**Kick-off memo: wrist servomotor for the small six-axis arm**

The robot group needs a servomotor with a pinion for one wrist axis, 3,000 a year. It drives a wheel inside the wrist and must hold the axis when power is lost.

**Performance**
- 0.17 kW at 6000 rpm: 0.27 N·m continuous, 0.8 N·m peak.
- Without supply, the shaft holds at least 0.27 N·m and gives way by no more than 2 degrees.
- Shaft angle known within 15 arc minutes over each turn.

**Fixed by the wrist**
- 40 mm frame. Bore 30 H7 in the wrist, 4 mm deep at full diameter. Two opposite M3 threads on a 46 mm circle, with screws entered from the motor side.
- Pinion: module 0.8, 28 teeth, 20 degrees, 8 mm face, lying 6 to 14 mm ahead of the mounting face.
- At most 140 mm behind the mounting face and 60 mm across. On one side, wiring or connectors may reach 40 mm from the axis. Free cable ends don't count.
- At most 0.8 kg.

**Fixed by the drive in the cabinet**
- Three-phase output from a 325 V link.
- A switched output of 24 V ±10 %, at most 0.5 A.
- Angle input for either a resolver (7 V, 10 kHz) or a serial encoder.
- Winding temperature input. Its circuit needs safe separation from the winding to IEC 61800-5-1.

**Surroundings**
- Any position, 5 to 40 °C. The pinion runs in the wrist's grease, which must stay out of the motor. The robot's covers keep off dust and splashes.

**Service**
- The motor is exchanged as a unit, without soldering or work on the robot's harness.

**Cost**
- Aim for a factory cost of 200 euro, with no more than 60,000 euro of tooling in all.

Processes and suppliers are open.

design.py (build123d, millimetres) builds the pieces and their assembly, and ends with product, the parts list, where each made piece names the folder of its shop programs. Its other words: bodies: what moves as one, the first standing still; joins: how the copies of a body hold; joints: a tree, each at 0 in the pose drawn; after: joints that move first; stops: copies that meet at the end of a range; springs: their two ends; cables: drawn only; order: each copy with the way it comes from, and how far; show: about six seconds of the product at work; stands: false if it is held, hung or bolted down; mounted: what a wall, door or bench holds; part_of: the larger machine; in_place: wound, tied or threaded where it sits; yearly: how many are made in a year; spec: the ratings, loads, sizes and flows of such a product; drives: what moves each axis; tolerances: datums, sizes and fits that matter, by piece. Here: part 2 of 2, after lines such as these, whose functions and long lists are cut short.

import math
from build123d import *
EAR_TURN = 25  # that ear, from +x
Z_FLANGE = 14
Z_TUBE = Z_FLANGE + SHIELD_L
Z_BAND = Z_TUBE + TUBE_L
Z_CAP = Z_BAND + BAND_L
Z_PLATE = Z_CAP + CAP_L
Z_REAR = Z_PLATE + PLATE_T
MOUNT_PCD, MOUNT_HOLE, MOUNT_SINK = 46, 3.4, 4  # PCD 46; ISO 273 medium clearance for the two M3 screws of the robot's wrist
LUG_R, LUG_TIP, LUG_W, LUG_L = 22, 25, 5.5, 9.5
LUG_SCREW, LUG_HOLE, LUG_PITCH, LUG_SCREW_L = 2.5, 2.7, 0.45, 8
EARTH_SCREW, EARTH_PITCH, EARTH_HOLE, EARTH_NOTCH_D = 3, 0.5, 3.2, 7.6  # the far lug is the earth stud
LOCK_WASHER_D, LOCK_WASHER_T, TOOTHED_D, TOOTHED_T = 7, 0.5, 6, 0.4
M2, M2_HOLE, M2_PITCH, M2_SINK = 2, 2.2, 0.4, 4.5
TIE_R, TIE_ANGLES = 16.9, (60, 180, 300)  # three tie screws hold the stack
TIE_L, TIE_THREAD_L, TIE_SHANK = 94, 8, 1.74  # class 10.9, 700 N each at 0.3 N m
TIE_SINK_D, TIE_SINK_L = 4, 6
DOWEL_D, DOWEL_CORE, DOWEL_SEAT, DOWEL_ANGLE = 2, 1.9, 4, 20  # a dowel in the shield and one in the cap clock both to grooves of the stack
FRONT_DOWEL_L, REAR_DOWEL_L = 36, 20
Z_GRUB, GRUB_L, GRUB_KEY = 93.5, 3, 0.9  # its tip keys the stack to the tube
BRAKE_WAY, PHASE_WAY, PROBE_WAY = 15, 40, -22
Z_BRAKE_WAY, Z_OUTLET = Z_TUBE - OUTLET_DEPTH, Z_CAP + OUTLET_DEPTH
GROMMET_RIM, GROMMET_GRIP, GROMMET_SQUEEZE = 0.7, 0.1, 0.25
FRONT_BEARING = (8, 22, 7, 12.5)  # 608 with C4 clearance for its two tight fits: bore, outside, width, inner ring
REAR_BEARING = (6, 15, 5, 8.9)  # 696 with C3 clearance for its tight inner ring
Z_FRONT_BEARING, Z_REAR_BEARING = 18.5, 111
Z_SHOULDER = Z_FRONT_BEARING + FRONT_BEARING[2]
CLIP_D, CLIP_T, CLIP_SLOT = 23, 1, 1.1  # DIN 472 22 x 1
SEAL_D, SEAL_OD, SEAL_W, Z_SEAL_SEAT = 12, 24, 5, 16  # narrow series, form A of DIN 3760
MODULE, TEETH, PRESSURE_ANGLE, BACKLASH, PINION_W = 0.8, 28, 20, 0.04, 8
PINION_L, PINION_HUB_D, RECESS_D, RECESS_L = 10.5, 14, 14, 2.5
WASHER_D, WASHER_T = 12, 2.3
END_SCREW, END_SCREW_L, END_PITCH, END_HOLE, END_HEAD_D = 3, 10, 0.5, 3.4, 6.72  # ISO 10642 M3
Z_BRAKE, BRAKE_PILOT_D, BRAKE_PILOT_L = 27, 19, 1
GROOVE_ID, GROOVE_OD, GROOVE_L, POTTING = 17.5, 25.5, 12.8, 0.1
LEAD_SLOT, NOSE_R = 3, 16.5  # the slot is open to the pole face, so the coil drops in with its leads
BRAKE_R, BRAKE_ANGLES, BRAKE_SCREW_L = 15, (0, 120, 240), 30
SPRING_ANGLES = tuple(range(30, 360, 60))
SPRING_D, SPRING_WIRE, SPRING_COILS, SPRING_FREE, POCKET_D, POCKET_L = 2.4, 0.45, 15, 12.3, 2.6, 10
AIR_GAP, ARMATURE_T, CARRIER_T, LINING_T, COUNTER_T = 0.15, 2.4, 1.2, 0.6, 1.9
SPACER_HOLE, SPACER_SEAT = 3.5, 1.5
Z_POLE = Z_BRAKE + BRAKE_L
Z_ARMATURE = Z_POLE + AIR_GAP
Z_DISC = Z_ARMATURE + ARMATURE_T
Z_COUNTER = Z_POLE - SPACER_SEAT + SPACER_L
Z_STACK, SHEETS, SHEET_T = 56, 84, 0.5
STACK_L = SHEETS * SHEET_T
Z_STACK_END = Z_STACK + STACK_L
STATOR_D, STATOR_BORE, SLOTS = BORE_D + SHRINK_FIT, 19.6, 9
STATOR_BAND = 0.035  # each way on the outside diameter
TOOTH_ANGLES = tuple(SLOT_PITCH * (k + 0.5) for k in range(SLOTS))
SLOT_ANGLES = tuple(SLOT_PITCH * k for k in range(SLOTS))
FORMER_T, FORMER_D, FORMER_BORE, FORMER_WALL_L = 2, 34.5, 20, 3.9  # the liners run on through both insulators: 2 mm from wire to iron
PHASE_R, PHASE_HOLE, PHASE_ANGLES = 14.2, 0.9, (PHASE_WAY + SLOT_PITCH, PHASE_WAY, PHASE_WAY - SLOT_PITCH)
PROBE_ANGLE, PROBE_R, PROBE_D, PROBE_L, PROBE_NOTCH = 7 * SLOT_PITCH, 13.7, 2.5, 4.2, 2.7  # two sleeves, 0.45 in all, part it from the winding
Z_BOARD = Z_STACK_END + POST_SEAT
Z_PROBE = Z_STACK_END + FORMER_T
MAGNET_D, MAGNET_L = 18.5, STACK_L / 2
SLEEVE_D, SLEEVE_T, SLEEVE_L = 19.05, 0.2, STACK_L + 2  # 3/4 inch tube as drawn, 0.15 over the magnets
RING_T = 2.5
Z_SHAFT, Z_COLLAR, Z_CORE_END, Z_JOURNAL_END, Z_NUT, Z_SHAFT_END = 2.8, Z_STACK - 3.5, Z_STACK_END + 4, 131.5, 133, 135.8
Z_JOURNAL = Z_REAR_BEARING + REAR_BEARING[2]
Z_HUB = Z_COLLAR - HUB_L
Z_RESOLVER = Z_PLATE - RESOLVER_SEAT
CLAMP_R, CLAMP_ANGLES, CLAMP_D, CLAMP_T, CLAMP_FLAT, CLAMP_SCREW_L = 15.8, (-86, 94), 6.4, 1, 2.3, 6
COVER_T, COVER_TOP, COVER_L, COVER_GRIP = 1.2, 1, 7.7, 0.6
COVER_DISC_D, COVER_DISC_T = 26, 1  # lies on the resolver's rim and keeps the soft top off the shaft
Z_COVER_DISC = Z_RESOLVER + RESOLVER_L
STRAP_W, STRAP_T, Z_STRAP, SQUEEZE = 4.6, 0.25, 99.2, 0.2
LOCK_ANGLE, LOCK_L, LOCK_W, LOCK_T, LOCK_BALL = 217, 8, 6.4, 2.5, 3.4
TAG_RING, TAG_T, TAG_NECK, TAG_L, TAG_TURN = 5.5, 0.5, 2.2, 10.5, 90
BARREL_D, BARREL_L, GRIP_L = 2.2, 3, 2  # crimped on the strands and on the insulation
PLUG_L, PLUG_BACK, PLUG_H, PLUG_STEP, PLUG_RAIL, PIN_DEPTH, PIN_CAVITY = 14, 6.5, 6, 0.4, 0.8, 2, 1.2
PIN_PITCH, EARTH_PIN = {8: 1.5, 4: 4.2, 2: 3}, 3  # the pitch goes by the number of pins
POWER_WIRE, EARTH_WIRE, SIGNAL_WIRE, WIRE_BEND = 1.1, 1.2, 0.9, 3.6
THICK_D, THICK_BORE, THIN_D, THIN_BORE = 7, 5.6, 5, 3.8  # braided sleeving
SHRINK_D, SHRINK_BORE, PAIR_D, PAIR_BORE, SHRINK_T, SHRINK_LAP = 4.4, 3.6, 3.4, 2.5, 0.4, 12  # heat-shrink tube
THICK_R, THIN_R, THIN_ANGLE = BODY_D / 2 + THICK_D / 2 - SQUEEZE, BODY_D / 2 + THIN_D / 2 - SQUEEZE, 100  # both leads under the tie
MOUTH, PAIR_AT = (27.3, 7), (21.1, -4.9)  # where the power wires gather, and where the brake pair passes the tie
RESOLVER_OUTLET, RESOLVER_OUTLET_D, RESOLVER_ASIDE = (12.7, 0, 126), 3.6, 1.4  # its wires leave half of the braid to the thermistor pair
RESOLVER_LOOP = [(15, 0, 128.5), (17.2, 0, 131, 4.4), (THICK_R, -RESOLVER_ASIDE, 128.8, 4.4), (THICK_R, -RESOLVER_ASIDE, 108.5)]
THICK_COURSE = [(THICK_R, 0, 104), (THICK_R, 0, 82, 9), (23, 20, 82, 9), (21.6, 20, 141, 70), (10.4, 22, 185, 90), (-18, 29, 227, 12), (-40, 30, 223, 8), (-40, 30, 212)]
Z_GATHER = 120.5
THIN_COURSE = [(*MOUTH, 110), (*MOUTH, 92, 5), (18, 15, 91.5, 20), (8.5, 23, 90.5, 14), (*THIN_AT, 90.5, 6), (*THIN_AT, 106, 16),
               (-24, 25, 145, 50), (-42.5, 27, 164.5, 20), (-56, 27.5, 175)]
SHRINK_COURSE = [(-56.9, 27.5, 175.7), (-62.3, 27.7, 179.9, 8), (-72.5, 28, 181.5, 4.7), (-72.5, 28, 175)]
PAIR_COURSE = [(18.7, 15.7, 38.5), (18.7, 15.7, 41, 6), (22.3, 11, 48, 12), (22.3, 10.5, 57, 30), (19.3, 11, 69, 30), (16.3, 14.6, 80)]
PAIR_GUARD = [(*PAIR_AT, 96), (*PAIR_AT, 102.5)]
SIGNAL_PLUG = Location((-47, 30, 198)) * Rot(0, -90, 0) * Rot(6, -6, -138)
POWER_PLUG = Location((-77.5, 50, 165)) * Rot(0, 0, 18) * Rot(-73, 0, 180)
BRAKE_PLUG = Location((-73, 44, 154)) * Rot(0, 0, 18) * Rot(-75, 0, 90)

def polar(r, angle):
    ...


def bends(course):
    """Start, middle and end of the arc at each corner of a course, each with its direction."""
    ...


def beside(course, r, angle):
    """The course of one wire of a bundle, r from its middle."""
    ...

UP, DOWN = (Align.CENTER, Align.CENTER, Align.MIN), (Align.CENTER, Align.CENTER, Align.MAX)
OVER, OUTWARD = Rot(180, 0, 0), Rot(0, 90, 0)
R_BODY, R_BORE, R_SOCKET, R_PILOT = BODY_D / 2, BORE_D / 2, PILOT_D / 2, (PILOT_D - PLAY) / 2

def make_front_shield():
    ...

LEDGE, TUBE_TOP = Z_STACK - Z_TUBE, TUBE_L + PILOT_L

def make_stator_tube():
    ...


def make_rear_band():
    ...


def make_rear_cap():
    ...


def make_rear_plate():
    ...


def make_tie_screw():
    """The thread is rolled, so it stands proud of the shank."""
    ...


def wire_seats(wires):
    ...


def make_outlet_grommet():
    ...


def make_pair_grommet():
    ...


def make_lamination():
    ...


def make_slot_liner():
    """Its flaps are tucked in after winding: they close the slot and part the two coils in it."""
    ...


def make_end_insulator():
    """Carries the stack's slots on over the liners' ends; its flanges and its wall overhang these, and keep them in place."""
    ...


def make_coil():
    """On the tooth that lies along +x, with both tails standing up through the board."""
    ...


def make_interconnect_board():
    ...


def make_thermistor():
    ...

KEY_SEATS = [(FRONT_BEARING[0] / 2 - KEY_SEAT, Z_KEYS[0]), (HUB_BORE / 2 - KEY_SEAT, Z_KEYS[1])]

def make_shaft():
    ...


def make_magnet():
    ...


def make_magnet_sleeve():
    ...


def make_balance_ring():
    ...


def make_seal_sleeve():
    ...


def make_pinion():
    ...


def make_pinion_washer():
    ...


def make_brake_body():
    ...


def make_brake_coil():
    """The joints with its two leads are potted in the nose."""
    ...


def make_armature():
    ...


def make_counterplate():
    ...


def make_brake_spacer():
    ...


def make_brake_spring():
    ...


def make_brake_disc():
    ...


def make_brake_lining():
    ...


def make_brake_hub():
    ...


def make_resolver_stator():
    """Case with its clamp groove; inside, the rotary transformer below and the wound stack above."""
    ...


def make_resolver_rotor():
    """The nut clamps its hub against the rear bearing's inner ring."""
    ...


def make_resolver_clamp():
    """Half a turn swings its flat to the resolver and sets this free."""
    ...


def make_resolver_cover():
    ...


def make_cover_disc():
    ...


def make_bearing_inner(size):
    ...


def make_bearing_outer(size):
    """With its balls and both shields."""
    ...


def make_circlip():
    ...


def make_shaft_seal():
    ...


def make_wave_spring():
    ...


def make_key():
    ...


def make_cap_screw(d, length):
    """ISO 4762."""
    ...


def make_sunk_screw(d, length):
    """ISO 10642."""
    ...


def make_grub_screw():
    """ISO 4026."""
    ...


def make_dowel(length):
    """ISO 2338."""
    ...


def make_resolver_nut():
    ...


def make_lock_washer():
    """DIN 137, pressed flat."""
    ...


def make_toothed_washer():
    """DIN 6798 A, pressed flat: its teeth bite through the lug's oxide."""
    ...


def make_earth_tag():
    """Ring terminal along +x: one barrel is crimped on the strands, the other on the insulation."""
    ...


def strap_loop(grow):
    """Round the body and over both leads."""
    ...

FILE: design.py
def make_cable_tie():
    across = Plane(origin=(*polar(R_BODY + LOCK_T / 2, LOCK_ANGLE), 0), x_dir=(0, 0, 1), z_dir=(*polar(1, LOCK_ANGLE + 90), 0))
    with BuildPart() as tie:
        with BuildSketch(across):
            RectangleRounded(LOCK_W, LOCK_T, 0.4 * LOCK_T)
        extrude(amount=LOCK_L / 2, both=True)
        with BuildSketch(across.offset(LOCK_L / 2)):
            RectangleRounded(LOCK_W - 0.8, LOCK_T - 0.8, 0.4 * LOCK_T - 0.4)
        extrude(amount=-LOCK_L / 3, mode=Mode.SUBTRACT)
        with Locations((*polar(R_BODY + LOCK_T - 0.4, LOCK_ANGLE), 0)):
            Sphere(LOCK_BALL / 2)  # the dome over the locking ball
        extrude(strap_loop(STRAP_T), amount=STRAP_W / 2, both=True)
        extrude(strap_loop(0), amount=STRAP_W, both=True, mode=Mode.SUBTRACT)
    return tie.part


def make_sleeving(course, d, bore):
    groups = bends(course)
    with BuildPart() as sleeving:
        with BuildLine() as middle:
            for before, group in zip(groups, groups[1:]):
                Line(before[-1][0], group[0][0])
                if len(group) == 3:
                    ThreePointArc(*[point for point, _ in group])
        with BuildSketch(Plane(origin=groups[0][0][0], z_dir=groups[0][0][1])):
            Circle(d / 2)
            Circle(bore / 2, mode=Mode.SUBTRACT)
        sweep(path=middle.line)
    return sleeving.part


def make_shrink_end():
    """Shrunk over the end of the thin braid and on to the wires."""
    start, end = Vector(*THIN_COURSE[-2][:3]), Vector(*THIN_COURSE[-1])
    with BuildPart() as shrink:
        with Locations(Plane(origin=end, z_dir=end - start)):
            Cylinder(THIN_D / 2 + SHRINK_T, SHRINK_LAP, align=DOWN)
            Cone(THIN_D / 2 + SHRINK_T, SHRINK_D / 2 - 0.1, 2, align=UP)
            Cylinder(THIN_D / 2, (end - start).length, align=DOWN, mode=Mode.SUBTRACT)
            Cylinder(SHRINK_BORE / 2 + 0.1, 2, align=UP, mode=Mode.SUBTRACT)
        add(make_sleeving(SHRINK_COURSE, SHRINK_D, SHRINK_BORE))
    return shrink.part


def pin_places(ways):
    return [((k // 2 - (ways / 2 - 1) / 2) * PIN_PITCH[ways], (k % 2 - 0.5) * PIN_PITCH[ways]) for k in range(ways)]


def make_signal_plug(ways=8):
    """Two rows of pins in a keyed hood with a catch, and two rails behind this; the wires come in at z = 0."""
    wide = (ways / 2 - 1) * PIN_PITCH[ways] + 3.6
    with BuildPart() as plug:
        Box(wide, PLUG_H, PLUG_BACK, align=UP)
        Box(wide - 2 * PLUG_STEP, PLUG_H - PLUG_STEP, PLUG_L, align=UP)
        with BuildSketch(Plane.YZ):
            Polygon((PLUG_H / 2 - PLUG_STEP, PLUG_L - 0.5), (PLUG_H / 2 - PLUG_STEP, PLUG_L - 2.3), (PLUG_H / 2 + PLUG_RAIL, PLUG_L - 2.3), align=None)
        extrude(amount=PLUG_RAIL, both=True)
        with Locations(*[(side * (wide / 2 - 2 * PLUG_RAIL), PLUG_H / 2) for side in (-1, 1)]):
            Box(PLUG_RAIL, 2 * PLUG_RAIL, PLUG_BACK, align=UP)
        with Locations((0, 0, PLUG_L)):
            Box(wide - 2, PLUG_H - 1.7, PLUG_L - PLUG_BACK - 1, align=DOWN, mode=Mode.SUBTRACT)
        with Locations((wide / 2 - 1, 0, PLUG_L)):
            Box(0.8, 0.6, PLUG_L - PLUG_BACK, align=DOWN)  # key
        with Locations(*pin_places(ways)):
            Box(0.5, 0.5, PLUG_L - 2, align=UP)
            Cylinder(PIN_CAVITY / 2, PIN_DEPTH, align=UP, mode=Mode.SUBTRACT)
    return plug.part


def make_silo_plug(ways, leading):
    """Each pin stands deep in a silo of its own. The silo of the leading pin is round, which keys the plug; the wires come in at z = 0."""
    pitch, places = PIN_PITCH[ways], pin_places(ways)
    half, silo, side = 2.3 * pitch, pitch - 0.5, pitch + 0.6
    with BuildPart() as plug:
        Box(ways / 2 * pitch + 1.2, 2 * side, half, align=UP)
        with BuildSketch(Plane.XY.offset(half)):
            for pin, place in enumerate(places):
                with Locations(place):
                    RectangleRounded(silo, silo, 0.45 * silo if pin == leading else 0.2)
                    Circle(silo / 2 - 0.5, mode=Mode.SUBTRACT)
        extrude(amount=half)
        with BuildSketch(Plane.YZ):  # the latch
            Polygon((side, 0.5 * half), (side + 1, 0.5 * half), (side + 1, 0.1 * half), (side + 2, 0.1 * half), (side + 2, 1.6 * half), (side + 0.3, 1.35 * half),
                    (side + 1, 1.35 * half), (side + 1, 0.65 * half), (side, 0.65 * half), align=None)
        extrude(amount=pitch / 3, both=True)
        for pin, place in enumerate(places):
            with Locations(place):
                Cylinder(pitch / 8, (1.85 if pin == leading else 1.7) * half, align=UP)
                Cylinder(PIN_CAVITY / 2, PIN_DEPTH, align=UP, mode=Mode.SUBTRACT)
    return plug.part


def at(z, angle=0, r=0):
    """A place in the motor: height, angle from the ear under the leads, and radius."""
    return Rot(0, 0, EAR_TURN + angle) * Pos(r, 0, z)


EARTH_TAG = at(Z_PLATE + TOOTHED_T, 0, LUG_R) * Rot(0, 0, TAG_TURN)

if __name__ == "__main__":
    lamination, liner, former, coil, magnet = make_lamination(), make_slot_liner(), make_end_insulator(), make_coil(), make_magnet()
    spring, spacer, lining, ring, key = make_brake_spring(), make_brake_spacer(), make_brake_lining(), make_balance_ring(), make_key()
    tie_screw, clamp, grommet = make_tie_screw(), make_resolver_clamp(), make_pair_grommet()
    brake_screw, clamp_screw, lug_screw = make_sunk_screw(M2, BRAKE_SCREW_L), make_cap_screw(M2, CLAMP_SCREW_L), make_cap_screw(LUG_SCREW, LUG_SCREW_L)
    assembly = Compound(children=[
        at(Z_FLANGE) * make_front_shield(),  # Front shield-1
        at(Z_TUBE) * make_stator_tube(),  # Stator tube-1
        at(Z_BAND) * make_rear_band(),  # Rear band-1
        at(Z_CAP) * make_rear_cap(),  # Rear cap-1
        at(Z_PLATE) * make_rear_plate(),  # Rear plate-1
        *[at(Z_PLATE - TIE_SINK_L, a, TIE_R) * tie_screw for a in TIE_ANGLES],  # Tie screw
        at(Z_REAR, 180, LUG_R) * lug_screw,  # Lug screw-1
        at(Z_BRAKE - DOWEL_SEAT, -DOWEL_ANGLE, TIE_R) * make_dowel(FRONT_DOWEL_L),  # Front dowel-1
        at(Z_REAR_BEARING + DOWEL_SEAT - REAR_DOWEL_L, DOWEL_ANGLE, TIE_R) * make_dowel(REAR_DOWEL_L),  # Rear dowel-1
        at(Z_GRUB, -DOWEL_ANGLE, TIE_R + GRUB_L) * OUTWARD * make_grub_screw(),  # Grub screw-1
        at(Z_PLATE, 0, LUG_R) * make_toothed_washer(),  # Toothed washer-1
        EARTH_TAG * make_earth_tag(),  # Earth tag-1
        at(Z_PLATE + TOOTHED_T + TAG_T, 0, LUG_R) * make_lock_washer(),  # Lock washer-1
        at(Z_PLATE + TOOTHED_T + TAG_T + LOCK_WASHER_T, 0, LUG_R) * make_cap_screw(EARTH_SCREW, LUG_SCREW_L),  # Earth screw-1
        at(Z_OUTLET, PHASE_WAY) * OVER * make_outlet_grommet(),  # Outlet grommet-1
        at(Z_BRAKE_WAY, BRAKE_WAY) * grommet,  # Pair grommet-1
        at(Z_OUTLET, PROBE_WAY) * OVER * grommet,  # Pair grommet-2
        *[at(Z_STACK + k * SHEET_T) * lamination for k in range(SHEETS)],  # Lamination
        *[at(Z_STACK - FORMER_T, a) * liner for a in SLOT_ANGLES],  # Slot liner
        at(Z_STACK) * OVER * former,  # End insulator-1
        at(Z_STACK_END) * former,  # End insulator-2
        *[at(Z_STACK, a) * coil for a in TOOTH_ANGLES],  # Coil
        at(Z_BOARD) * make_interconnect_board(),  # Interconnect board-1
        at(Z_PROBE, PROBE_ANGLE, PROBE_R) * make_thermistor(),  # Thermistor-1
        at(0) * make_shaft(),  # Shaft-1
        *[at(z) * magnet for z in (Z_STACK, Z_STACK + MAGNET_L)],  # Magnet
        at(Z_STACK - (SLEEVE_L - STACK_L) / 2) * make_magnet_sleeve(),  # Magnet sleeve-1
        *[at(z) * ring for z in (Z_STACK - RING_T, Z_STACK_END)],  # Balance ring
        *[at(z, 0, floor) * OUTWARD * key for floor, z in KEY_SEATS],  # Key
        at(PINION_L) * make_seal_sleeve(),  # Seal sleeve-1
        at(0) * make_pinion(),  # Pinion-1
        at(RECESS_L - WASHER_T) * make_pinion_washer(),  # Pinion washer-1
        at(RECESS_L - WASHER_T) * OVER * make_sunk_screw(END_SCREW, END_SCREW_L),  # Pinion screw-1
        at(Z_FRONT_BEARING) * make_bearing_inner(FRONT_BEARING),  # Front bearing inner ring-1
        at(Z_FRONT_BEARING) * make_bearing_outer(FRONT_BEARING),  # Front bearing outer ring-1
        at(Z_REAR_BEARING) * make_bearing_inner(REAR_BEARING),  # Rear bearing inner ring-1
        at(Z_REAR_BEARING) * make_bearing_outer(REAR_BEARING),  # Rear bearing outer ring-1
        at(Z_FRONT_BEARING - CLIP_T) * make_circlip(),  # Circlip-1
        at(Z_SEAL_SEAT) * OVER * make_shaft_seal(),  # Shaft seal-1
        at(Z_JOURNAL) * make_wave_spring(),  # Wave spring-1
        at(Z_BRAKE) * make_brake_body(),  # Brake body-1
        at(Z_POLE - GROOVE_L) * make_brake_coil(),  # Brake coil-1
        *[at(Z_POLE - POCKET_L, a, BRAKE_R) * spring for a in SPRING_ANGLES],  # Brake spring
        *[at(Z_POLE - SPACER_SEAT, a, BRAKE_R) * spacer for a in BRAKE_ANGLES],  # Brake spacer
        at(Z_ARMATURE) * make_armature(),  # Armature-1
        at(Z_DISC + LINING_T) * make_brake_disc(),  # Brake disc-1
        *[at(z) * lining for z in (Z_DISC, Z_COUNTER - LINING_T)],  # Brake lining
        at(Z_HUB) * make_brake_hub(),  # Brake hub-1
        at(Z_COUNTER) * make_counterplate(),  # Counterplate-1
        *[at(Z_COUNTER + COUNTER_T, a, BRAKE_R) * brake_screw for a in BRAKE_ANGLES],  # Brake screw
        at(Z_RESOLVER) * make_resolver_stator(),  # Resolver stator-1
        at(Z_JOURNAL) * make_resolver_rotor(),  # Resolver rotor-1
        at(Z_NUT) * make_resolver_nut(),  # Resolver nut-1
        *[at(Z_REAR, a, CLAMP_R) * clamp for a in CLAMP_ANGLES],  # Resolver clamp
        *[at(Z_REAR + CLAMP_T, a, CLAMP_R) * clamp_screw for a in CLAMP_ANGLES],  # Clamp screw
        at(Z_COVER_DISC) * make_cover_disc(),  # Cover disc-1
        at(Z_COVER_DISC + COVER_DISC_T + COVER_TOP - COVER_L) * make_resolver_cover(),  # Resolver cover-1
        Location((0, 0, Z_STRAP)) * make_cable_tie(),  # Cable tie-1
        Location() * make_sleeving(THICK_COURSE, THICK_D, THICK_BORE),  # Signal braid-1
        Location() * make_sleeving(THIN_COURSE, THIN_D, THIN_BORE),  # Power braid-1
        Location() * make_shrink_end(),  # Shrink end-1
        Location() * make_sleeving([(*MOUTH, Z_GATHER), THIN_COURSE[0]], SHRINK_D, SHRINK_BORE),  # Power sleeve-1
        Location() * make_sleeving(RESOLVER_LOOP, SHRINK_D - SHRINK_T, SHRINK_BORE - SHRINK_T),  # Resolver sleeve-1
        Location() * make_sleeving(PAIR_COURSE, PAIR_D, PAIR_BORE),  # Brake sleeve-1
        Location() * make_sleeving(PAIR_GUARD, PAIR_D, PAIR_BORE),  # Guard sleeve-1
        SIGNAL_PLUG * make_signal_plug(),  # Signal plug-1
        POWER_PLUG * make_silo_plug(4, EARTH_PIN),  # Power plug-1
        BRAKE_PLUG * make_silo_plug(2, 0),  # Brake plug-1
    ])


def copies(name, count):
    return [f"{name}-{k + 1}" for k in range(count)]


def made(name, material, finish, **more):
    return {name: {"folder": name.lower().replace(" ", "_"), "material": material, "finish": finish, **more}}


def bought(name, what, material=None, finish=None, grams=None, **more):
    return {name: {"bought": what, **{k: v for k, v in (("material", material), ("finish", finish), ("grams", grams)) if v}, **more}}


def put(names, way, travel):
    return {"put": [names] if isinstance(names, str) else names, "from": list(way), "travel": travel}


def out(angle):
    return (*polar(1, EAR_TURN + angle), 0)


def spot(z, angle=0, r=0):
    return [*polar(r, EAR_TURN + angle), z]


REAR, FRONT = (0, 0, 1), (0, 0, -1)
ALUMINIUM, RESOLVER = "aluminium 6061-T6", "frameless resolver size 10, 7 V 10 kHz, ratio 0.5, 10 arcmin"
BEARING_C4 = "deep groove ball bearing 608-2Z/C4, 8 x 22 x 7"
BEARING_C3 = "deep groove ball bearing 696-2Z/C3, 6 x 15 x 5"
LAMINATIONS, LINERS, COILS, MAGNETS = copies("Lamination", SHEETS), copies("Slot liner", SLOTS), copies("Coil", SLOTS), copies("Magnet", 2)
SPRINGS, LININGS = copies("Brake spring", len(SPRING_ANGLES)), copies("Brake lining", 2)
LOCKED = [("Pinion screw-1", "Shaft-1"), ("Resolver nut-1", "Shaft-1"), ("Grub screw-1", "Stator tube-1"),
          *[(screw, "Front shield-1") for screw in copies("Tie screw", 3) + copies("Brake screw", 3)],
          *[(screw, "Rear cap-1") for screw in ("Lug screw-1", "Earth screw-1", *copies("Clamp screw", 2))]]


def wire(d, colour, course):
    return {"d": d, "finish": f"{colour} plastic", "through": [["housing", list(point), list(way)] for group in bends(course) for point, way in group]}


def bend_at(point, radius=WIRE_BEND):
    return (*point[:3], radius)


# How the wires lie. Power (U, V, W, earth, brake +, brake -): seat in the bundle, top of the loop, where it leaves the bundle, straight run before its pin, pin.
POWER_LAY = [(180, 131.5, 167, 2, 2), (0, 126.5, 171.5, 8, 1), (60, 124.5, 172.5, 2, 0), (300, 130, 169.5, 6, EARTH_PIN), (240, 130.5, 167, 2, 1), (120, 126.5, 173.5, 2, 0)]
# Signal (six of the resolver, two of the thermistor): seat in the bundle, where it leaves the bundle, straight run before its pin, pin.
SIGNAL_LAY = [(45, 207.5, 7, 7), (285, 207.5, 10.5, 2), (345, 206, 8.5, 6), (165, 207.5, 9, 1), (105, 204.5, 9, 4), (225, 208, 9, 0), (147, 205.5, 2, 3), (109, 203, 2, 5)]
PROBE_SEATS = (0.83, 2.17)  # from the middle of the braid
PAIR_SEAT, PAIR_CROSSING = 20, [(*PAIR_AT, 109.5), (20.6, -2.5, 112.5), (20.6, 3.6, 114)]  # the brake pair lies flat under the resolver's sleeve


def into_plug(plug, ways, pin, before):
    return [bend_at(tuple((plug * Pos(*pin_places(ways)[pin], z)).position)) for z in (-before, PIN_DEPTH)]


def in_outlet(z, angle, seat, r):
    return bend_at(tuple((at(z, angle) * Pos(r, seat, 0)).position))


def through_outlet(start, angle, seat, turn):
    """Up from the board, across above it to the radius where it turns, and squarely out through the grommet: no wire comes near the shaft."""
    above = bend_at((*start[:2], Z_OUTLET))
    return [start, above, *([in_outlet(Z_OUTLET, angle, seat, turn)] if turn else []), in_outlet(Z_OUTLET, angle, seat, R_BODY + GROMMET_RIM + WIRE_BEND)]


def power_lead(k):
    """From the top of its loop down into the sleeving, and on to its pin."""
    seat, z_loop, z_free, before, pin = POWER_LAY[k]
    course = beside([(*MOUTH, z_loop), *THIN_COURSE[1:-1], *SHRINK_COURSE[1:-1], (*SHRINK_COURSE[-1][:2], z_free)], 1.15, seat)
    return course + (into_plug(POWER_PLUG, 4, pin, before) if k < 4 else into_plug(BRAKE_PLUG, 2, pin, before))


def signal_course(k, z):
    return [(THICK_R, 0, z), *THICK_COURSE[1:-1], (*THICK_COURSE[-1][:2], SIGNAL_LAY[k][1])]


def signal_end(k):
    return into_plug(SIGNAL_PLUG, 8, SIGNAL_LAY[k][3], SIGNAL_LAY[k][2])


def phase(k):
    seat = wire_seats(3)[2 - k]
    inside = through_outlet(spot(Z_BOARD, PHASE_ANGLES[k], PHASE_R), PHASE_WAY, seat, PHASE_R - 0.5 if seat else None)
    return [*inside, bend_at((*inside[-1][:2], POWER_LAY[k][1])), *power_lead(k)]


def brake_wire(k):
    course = [(*PAIR_COURSE[0][:2], Z_BRAKE_WAY), *PAIR_COURSE[1:-1], bend_at((14.8, 16.4, 86.3), 4.2), bend_at((28.3, 6, 87.3), 5), bend_at((28.3, -4.3, 89), 4.2),
              *[bend_at(corner, 4.2) for corner in ((*PAIR_AT, 92.5), *PAIR_CROSSING)], (*PAIR_CROSSING[-1][:2], POWER_LAY[4 + k][1])]
    inside = [in_outlet(Z_BRAKE_WAY, BRAKE_WAY, wire_seats(2)[k], r) for r in (NOSE_R, R_BODY + GROMMET_RIM + WIRE_BEND)]
    return inside + beside(course, POWER_WIRE / 2, PAIR_SEAT + 180 * k)[1:] + power_lead(4 + k)


def earth_wire():
    crimp, turn = [tuple((EARTH_TAG * Pos(x, 0, BARREL_D / 2)).position) for x in (TAG_L - GRIP_L - BARREL_L, TAG_L + WIRE_BEND)]
    return [crimp, bend_at(turn), bend_at((*turn[:2], POWER_LAY[3][1])), *power_lead(3)]


def resolver_wire(k):
    middle = beside(signal_course(k, RESOLVER_LOOP[-1][2]), RESOLVER_ASIDE, 270)
    return beside([RESOLVER_OUTLET, *RESOLVER_LOOP[1:-1], *middle[1:]], SIGNAL_WIRE + 0.05, SIGNAL_LAY[k][0]) + signal_end(k)


def probe_wire(k):
    r = PROBE_R + (0.5 - k) * POWER_WIRE
    inside = through_outlet(spot(Z_BOARD, PROBE_ANGLE, r), PROBE_WAY, wire_seats(2)[k], r - 0.5)
    return inside[:-1] + beside(signal_course(6 + k, Z_OUTLET), PROBE_SEATS[k], SIGNAL_LAY[6 + k][0]) + signal_end(6 + k)


product = {
    "name": "Robot wrist servomotor, 0.17 kW, with brake, resolver and pinion",
    "yearly": 3000,
    "part_of": "six-axis robot arm",
    "stands": False,
    "mounted": ["Front shield-1"],
    "pieces": {
        **made("Front shield", ALUMINIUM, "aluminium"),
        **made("Stator tube", ALUMINIUM, "aluminium"),
        **made("Rear band", ALUMINIUM, "aluminium"),
        **made("Rear cap", ALUMINIUM, "aluminium"),
        **made("Rear plate", ALUMINIUM, "aluminium"),
        **made("Tie screw", "bolt steel 23MnB4", "blackened steel", threads=[{"male": True, "d": M2, "pitch": M2_PITCH, "from": [0, 0, TIE_THREAD_L - TIE_L], "to": [0, 0, -TIE_L]}]),
        **made("Outlet grommet", "silicone", "black rubber"),
        **made("Pair grommet", "silicone", "black rubber"),
        **made("Lamination", "electrical steel M400-50A", "steel"),
        **made("Slot liner", "PPSU", "#e8dfc0 plastic", flexible=True),
        **made("End insulator", "PBT-GF30 V0", "black plastic"),
        **made("Interconnect board", "FR4", "green"),
        **made("Shaft", "alloy steel 42CrMo4", "steel"),
        **made("Magnet sleeve", "stainless steel 304", "stainless steel"),
        **made("Balance ring", "brass C360", "brass"),
        **made("Seal sleeve", "bearing steel 100Cr6", "steel"),
        **made("Pinion", "case-hardening steel 16MnCr5", "blackened steel"),
        **made("Pinion washer", "free-cutting steel 11SMnPb30", "blackened steel"),
        **made("Brake body", "free-cutting steel 11SMnPb30", "zinc steel"),
        **made("Brake spring", "spring steel", "steel"),
        **made("Brake spacer", "stainless steel 303", "stainless steel"),
        **made("Armature", "steel DC01", "steel"),
        **made("Brake disc", "stainless steel 303", "stainless steel"),
        **made("Brake hub", "alloy steel 42CrMo4", "steel"),
        **made("Counterplate", "steel DC01", "steel"),
        **made("Resolver clamp", "stainless spring steel 301", "stainless steel"),
        **made("Resolver cover", "silicone", "black rubber"),
        **made("Cover disc", ALUMINIUM, "aluminium"),
        **bought("Coil", "enamelled copper wire 0.25 mm class H, stator winding of 90 turns, 3.4 ohm", "copper", "copper", 4.3),
        **bought("Brake coil", "potted brake coil 24 V 8 W with 600 V leads, 1250 turns of enamelled copper wire 0.16 mm, 72 ohm", "copper", "copper", 17),
        **bought("Brake lining", "friction ring 26 x 21 x 0.6, moulded and ground, friction value 0.4 on steel and never below 0.3", "bakelite", "#4a3a2a plastic", 0.2),
        **bought("Magnet", "radial neodymium ring magnet N42SH, 18.5 x 14 x 21, ground", "neodymium", "nickel", 18),
        **bought("Thermistor", "silicon PTC thermistor KTY84-130 with reinforced insulation to IEC 61800-5-1: two sleeves and double-insulated leads, 4 kV", "glass", "#2858b0 plastic", 0.05),
        **bought("Resolver stator", RESOLVER, "stainless steel", "stainless steel", 28),
        **bought("Resolver rotor", RESOLVER, "steel", "copper", 12),
        **bought("Front bearing inner ring", BEARING_C4, "bearing steel 100Cr6", "steel"),
        **bought("Front bearing outer ring", BEARING_C4, "bearing steel 100Cr6", "steel"),
        **bought("Rear bearing inner ring", BEARING_C3, "bearing steel 100Cr6", "steel"),
        **bought("Rear bearing outer ring", BEARING_C3, "bearing steel 100Cr6", "steel"),
        **bought("Circlip", "bore circlip DIN 472 22 x 1, groove 23 x 1.1", "spring steel", "blackened spring steel", 1),
        **bought("Shaft seal", "rotary shaft seal 12 x 24 x 5, type A, FKM", "rubber FKM", "#5a3a2a rubber", 3.5),
        **bought("Wave spring", "wave spring washer for bearing 696, 14.6 x 12 x 0.2, 1.6 high free, 20 N at 0.9", "spring steel", "bright steel", 0.09, flexible=True),
        **bought("Key", "parallel key DIN6885 A 2 x 2 x 6, steel C45", "steel C45", "bright steel", 0.17),

        **bought("Pinion screw", "ISO10642 M3x10", finish="blackened steel"),
        **bought("Brake screw", "ISO10642 M2x30", finish="blackened steel"),
        **bought("Clamp screw", "ISO4762 M2x6", finish="blackened steel"),
        **bought("Lug screw", "ISO4762 M2.5x8", finish="blackened steel"),
        **bought("Grub screw", "ISO4026 M2x3", finish="blackened steel"),
        **bought("Resolver nut", "ISO4035 M5x0.5"),
        **bought("Front dowel", "ISO2338 2x36"),
        **bought("Rear dowel", "ISO2338 2x20"),
        **bought("Earth screw", "ISO4762 M3x8", finish="blackened steel"),
        **bought("Lock washer", "DIN137 M3", finish="blackened steel"),
        **bought("Toothed washer", "toothed lock washer DIN 6798 A 3.2", "spring steel", "zinc steel", 0.06),
        **bought("Earth tag", "crimp ring terminal M3 for 0.5 mm2, with insulation grip", "brass, tinned", "tinned", 0.25),
        **bought("Cable tie", "ball-lock cable tie 4.6 x 200, stainless steel 304", "stainless steel 304", "stainless steel", 2, flexible=True),
        **bought("Signal braid", "braided sleeving 7 mm, black", "fabric", "black fabric", 3, flexible=True),
        **bought("Power braid", "braided sleeving 5 mm, black", "fabric", "black fabric", 1.3, flexible=True),
        **bought("Shrink end", "heat-shrink tube 6.4 mm, 40 long", "rubber", "#2a2a2a rubber", 0.25, flexible=True),
        **bought("Power sleeve", "heat-shrink tube 4.8 mm, 10 long", "rubber", "black rubber", 0.07, flexible=True),
        **bought("Resolver sleeve", "heat-shrink tube 4.8 mm, 28 long", "rubber", "black rubber", 0.19, flexible=True),
        **bought("Brake sleeve", "heat-shrink tube 3.2 mm, 45 long", "rubber", "black rubber", 0.23, flexible=True),
        **bought("Guard sleeve", "heat-shrink tube 3.2 mm, 7 long", "rubber", "black rubber", 0.03, flexible=True),
        **bought("Signal plug", "keyed crimp plug, 8 pins in two rows, 1.5 mm pitch, 2 A", "PA6", "black plastic", 1.2),
        **bought("Power plug", "keyed crimp plug, 4 pins in separate silos, 4.2 mm pitch, leading earth pin, 600 V 9 A", "PA6", "white plastic", 2),
        **bought("Brake plug", "keyed crimp plug, 2 pins in separate silos, 3 mm pitch, 5 A", "PA6", "white plastic", 0.5),
    },
    "tolerances": {  # the shrink fit
        "Lamination": {"features": [{"at": [STATOR_D / 2, 0, SHEET_T / 2], "size": [-STATOR_BAND, STATOR_BAND]}]},
        "Stator tube": {"features": [{"at": [R_BORE, 0, LEDGE + STACK_L / 2], "size": "JS7"}]},
    },
    "bodies": {
        "housing": ["Front shield-1"],
        "rotor": ["Shaft-1", *MAGNETS, "Magnet sleeve-1", *copies("Balance ring", 2), *copies("Key", 2), "Seal sleeve-1", "Pinion-1", "Pinion washer-1", "Pinion screw-1",
                  "Front bearing inner ring-1", "Rear bearing inner ring-1", "Brake hub-1", "Resolver rotor-1", "Resolver nut-1", "Brake disc-1", *LININGS],  # the disc also floats along its hub
        "armature": ["Armature-1"],
    },
    "joins": [
        *[[a, b, "glue"] for a, b in zip(LAMINATIONS, LAMINATIONS[1:])],  # bonding varnish
        *[[LAMINATIONS[k], "Stator tube-1", "press"] for k in (0, SHEETS // 3, 2 * SHEETS // 3)],  # the tube is shrunk on the whole stack
        ["Front dowel-1", "Front shield-1", "press"],
        ["Rear dowel-1", "Rear cap-1", "press"],
        *[[coil, "Interconnect board-1", "solder"] for coil in COILS],
        *[[coil, "End insulator-2", "glue"] for coil in COILS],  # impregnating resin
        ["Thermistor-1", "Interconnect board-1", "glue"],  # the same resin beds it between two coil heads
        *[[magnet, "Shaft-1", "glue"] for magnet in MAGNETS],
        *[["Magnet sleeve-1", magnet, "glue"] for magnet in MAGNETS],
        *[[ring, "Shaft-1", "press"] for ring in ("Front bearing inner ring-1", "Rear bearing inner ring-1")],
        *[[piece, "Shaft-1", "glue"] for piece in (*copies("Balance ring", 2), "Brake hub-1")],  # retaining compound; the hub also has its key
        *[[screw, tapped, "glue"] for screw, tapped in LOCKED],  # medium threadlocker, which a key undoes
        *[[lining, "Brake disc-1", "glue"] for lining in LININGS],
        ["Brake coil-1", "Brake body-1", "glue"],  # potted
        ["Shaft seal-1", "Front shield-1", "press"],
        ["Circlip-1", "Front shield-1", "snap"],
        ["Outlet grommet-1", "Rear cap-1", "press"],
        ["Pair grommet-1", "Front shield-1", "press"],
        ["Pair grommet-2", "Rear cap-1", "press"],
        ["Resolver cover-1", "Resolver stator-1", "press"],  # stretched on by 5 %
        ["Cover disc-1", "Resolver cover-1", "press"],
        ["Front bearing outer ring-1", "Front shield-1", "press"],
        *[["Cable tie-1", piece, "tie"] for piece in ("Rear band-1", "Signal braid-1", "Power braid-1")],
        ["Shrink end-1", "Power braid-1", "crimp"],  # shrunk on with hot air
    ],
    "joints": [
        {"name": "shaft", "type": "hinge", "on": "housing", "moves": "rotor", "at": [0, 0, Z_SHOULDER], "axis": [0, 0, 1], "after": {"brake": AIR_GAP}},
        {"name": "brake", "type": "slide", "on": "housing", "moves": "armature", "at": [0, 0, Z_ARMATURE], "axis": [0, 0, -1], "range": [0, AIR_GAP]},  # the brake coil pulls it, the springs send it back
    ],
    "stops": [{"joint": "brake", "at": 0, "between": ["Armature-1", "Brake lining-1"]}, {"joint": "brake", "at": AIR_GAP, "between": ["Armature-1", "Brake body-1"]}],
    "springs": [{"copy": name, "from": ["housing", spot(Z_POLE - POCKET_L, a, BRAKE_R)], "to": ["armature", spot(Z_ARMATURE, a, BRAKE_R)]} for name, a in zip(SPRINGS, SPRING_ANGLES)],
    "drives": [
        {"joint": "shaft", "by": ["Coil-1", "Magnet-1"], "rated": 0.27, "peak": 0.8, "speed": 36000, "brake": True},
    ],
    # The drive, its fuses and the stop circuit stand in the robot's cabinet; the leads end at their plugs.
    # Phases U, V, W: 325 V link of the drive, 0.73 A rated and 2.2 A peak; blue, violet, white, 0.25 mm2; power plug, interconnect board, coils in star.
    # Earth: green, 0.5 mm2; from the power plug's leading pin to its own screw on the far lug; bare pilots and the tie screws bond the other sections.
    # Brake: 24 V, 0.33 A from the drive's brake output, which the stop circuit cuts; red and black; from the brake plug to the brake coil.
    # Every wire in the power lead is insulated for 600 V, so two insulations part the brake pair from the phases.
    # Resolver: 7 V, 10 kHz, 50 mA from the drive's resolver input; excitation, sine and cosine pairs, 28 AWG; six pins of the signal plug.
    # Thermistor: 2 mA from the drive's temperature input, which trips at 140 C; grey double-insulated pair through an outlet of its own; two pins of the signal plug.
    "cables": [
        *[wire(POWER_WIRE, colour, phase(k)) for k, colour in enumerate(("#1f5fb0", "#8a4fa0", "white"))],
        wire(EARTH_WIRE, "#3a9a3a", earth_wire()),
        *[wire(POWER_WIRE, colour, brake_wire(k)) for k, colour in enumerate(("#c0281e", "black"))],
        *[wire(SIGNAL_WIRE, colour, resolver_wire(k)) for k, colour in enumerate(("#c0281e", "#d9601e", "#d8b020", "black", "white", "#1f3f90"))],
        *[wire(POWER_WIRE, "grey", probe_wire(k)) for k in range(2)],
    ],
    "order": [
        {"put": ["Front shield-1"]},
        put(["Front bearing inner ring-1", "Front bearing outer ring-1"], FRONT, 20),
        put("Circlip-1", FRONT, 15),
        put("Front dowel-1", REAR, 20),
        {"group": "brake magnet", "steps": [{"put": ["Brake body-1"]}, put("Brake coil-1", REAR, 18)]},
        put("@brake magnet", REAR, 38),
        put("Pair grommet-1", REAR, 10),  # it comes down with the magnet, on its leads
        put(SPRINGS, REAR, 15),
        put(copies("Brake spacer", 3), REAR, 10),
        put("Armature-1", REAR, 20),
        {"group": "lined disc", "steps": [{"put": ["Brake disc-1"]}, put(LININGS[0], FRONT, 5), put(LININGS[1], REAR, 5)]},
        {"group": "rotor", "steps": [
            {"put": ["Shaft-1"]},
            put("Balance ring-1", REAR, 90),
            put(MAGNETS[0], REAR, 85),
            put(MAGNETS[1], REAR, 65),
            put("Balance ring-2", REAR, 45),
            put("Magnet sleeve-1", REAR, 90),
            put("Key-2", out(0), 8),
            put("Brake hub-1", FRONT, 54),
            put(["Rear bearing inner ring-1", "Rear bearing outer ring-1"], REAR, 28),
            put("@lined disc", FRONT, 52)]},  # on to the hexagon in plain view
        put("@rotor", REAR, 60),  # shaft level, the inner ring backed; the brake is closed only after this
        put("Counterplate-1", REAR, 92),
        put(copies("Brake screw", 3), REAR, 35),
        put("Seal sleeve-1", FRONT, 20),
        put("Shaft seal-1", FRONT, 18),
        {"group": "stator", "steps": [
            {"put": [LAMINATIONS[0]]},
            *[put(sheet, REAR, 3) for sheet in LAMINATIONS[1:]],
            put(LINERS, REAR, 50),
            put("End insulator-1", FRONT, 8),
            put("End insulator-2", REAR, 8),
            {"put": COILS, "in_place": "wound"},
            put("Interconnect board-1", REAR, 8),
            put("Thermistor-1", REAR, 8)]},
        {"group": "wound tube", "steps": [{"put": ["Stator tube-1"]}, put("Grub screw-1", out(-DOWEL_ANGLE), 6), put("@stator", REAR, 55)]},
        put("@wound tube", REAR, 105),
        put("Rear band-1", REAR, 48),
        put(["Outlet grommet-1", "Pair grommet-2"], REAR, 10),  # on their wires; the cap's notches come down over them
        {"group": "cap", "steps": [{"put": ["Rear cap-1"]}, put("Rear dowel-1", FRONT, 16), put("Wave spring-1", FRONT, 18)]},  # grease keeps the spring in its seat
        put("@cap", REAR, 45),
        put(copies("Tie screw", 3), REAR, 104),
        put("Rear plate-1", REAR, 20),
        put("Lug screw-1", REAR, 15),
        put("Toothed washer-1", REAR, 10),
        put("Earth tag-1", REAR, 10),
        put("Lock washer-1", REAR, 10),
        put("Earth screw-1", REAR, 15),
        put("Resolver rotor-1", REAR, 24),
        put("Resolver nut-1", REAR, 8),
        put("Resolver stator-1", REAR, 22),
        *[put(name, out(a), 10) for name, a in zip(copies("Resolver clamp", 2), CLAMP_ANGLES)],
        put(copies("Clamp screw", 2), REAR, 22),
        {"group": "cover", "steps": [{"put": ["Resolver cover-1"]}, put("Cover disc-1", FRONT, 10)]},
        put("@cover", REAR, 10),
        put("Key-1", out(0), 16),
        put("Pinion-1", FRONT, 12),
        put("Pinion washer-1", FRONT, 6),
        put("Pinion screw-1", FRONT, 14),
        *[{"put": [f"{name}-1"], "in_place": "threaded"} for name in ("Brake sleeve", "Guard sleeve", "Resolver sleeve", "Power sleeve", "Signal braid", "Power braid", "Shrink end")],
        put("Signal plug-1", (-1, 0, 0), 10),
        put(["Power plug-1", "Brake plug-1"], (0, 1, 0), 10),
        {"put": ["Cable tie-1"], "in_place": "tied"},
    ],
    "show": [
        {"move": {"brake": AIR_GAP}, "seconds": 0.4},
        {"move": {"shaft": 720}, "seconds": 2.4},
        {"move": {"shaft": 630}, "seconds": 0.8},
        {"move": {"shaft": 0}, "seconds": 2},
        {"move": {"brake": 0}, "seconds": 0.4},
    ],
    "spec": {"grams": 670,
             "volts": 325, "watts": 170, "mates": [["Front shield-1", f"PCD {MOUNT_PCD}"]],
             "loads": [{"joint": "shaft", "newton_metres": 0.8}, {"on": "Pinion-1", "newtons": 76, "way": [1, 0, 0], "at": [0, -MODULE * TEETH / 2, PINION_W / 2]}]},
}
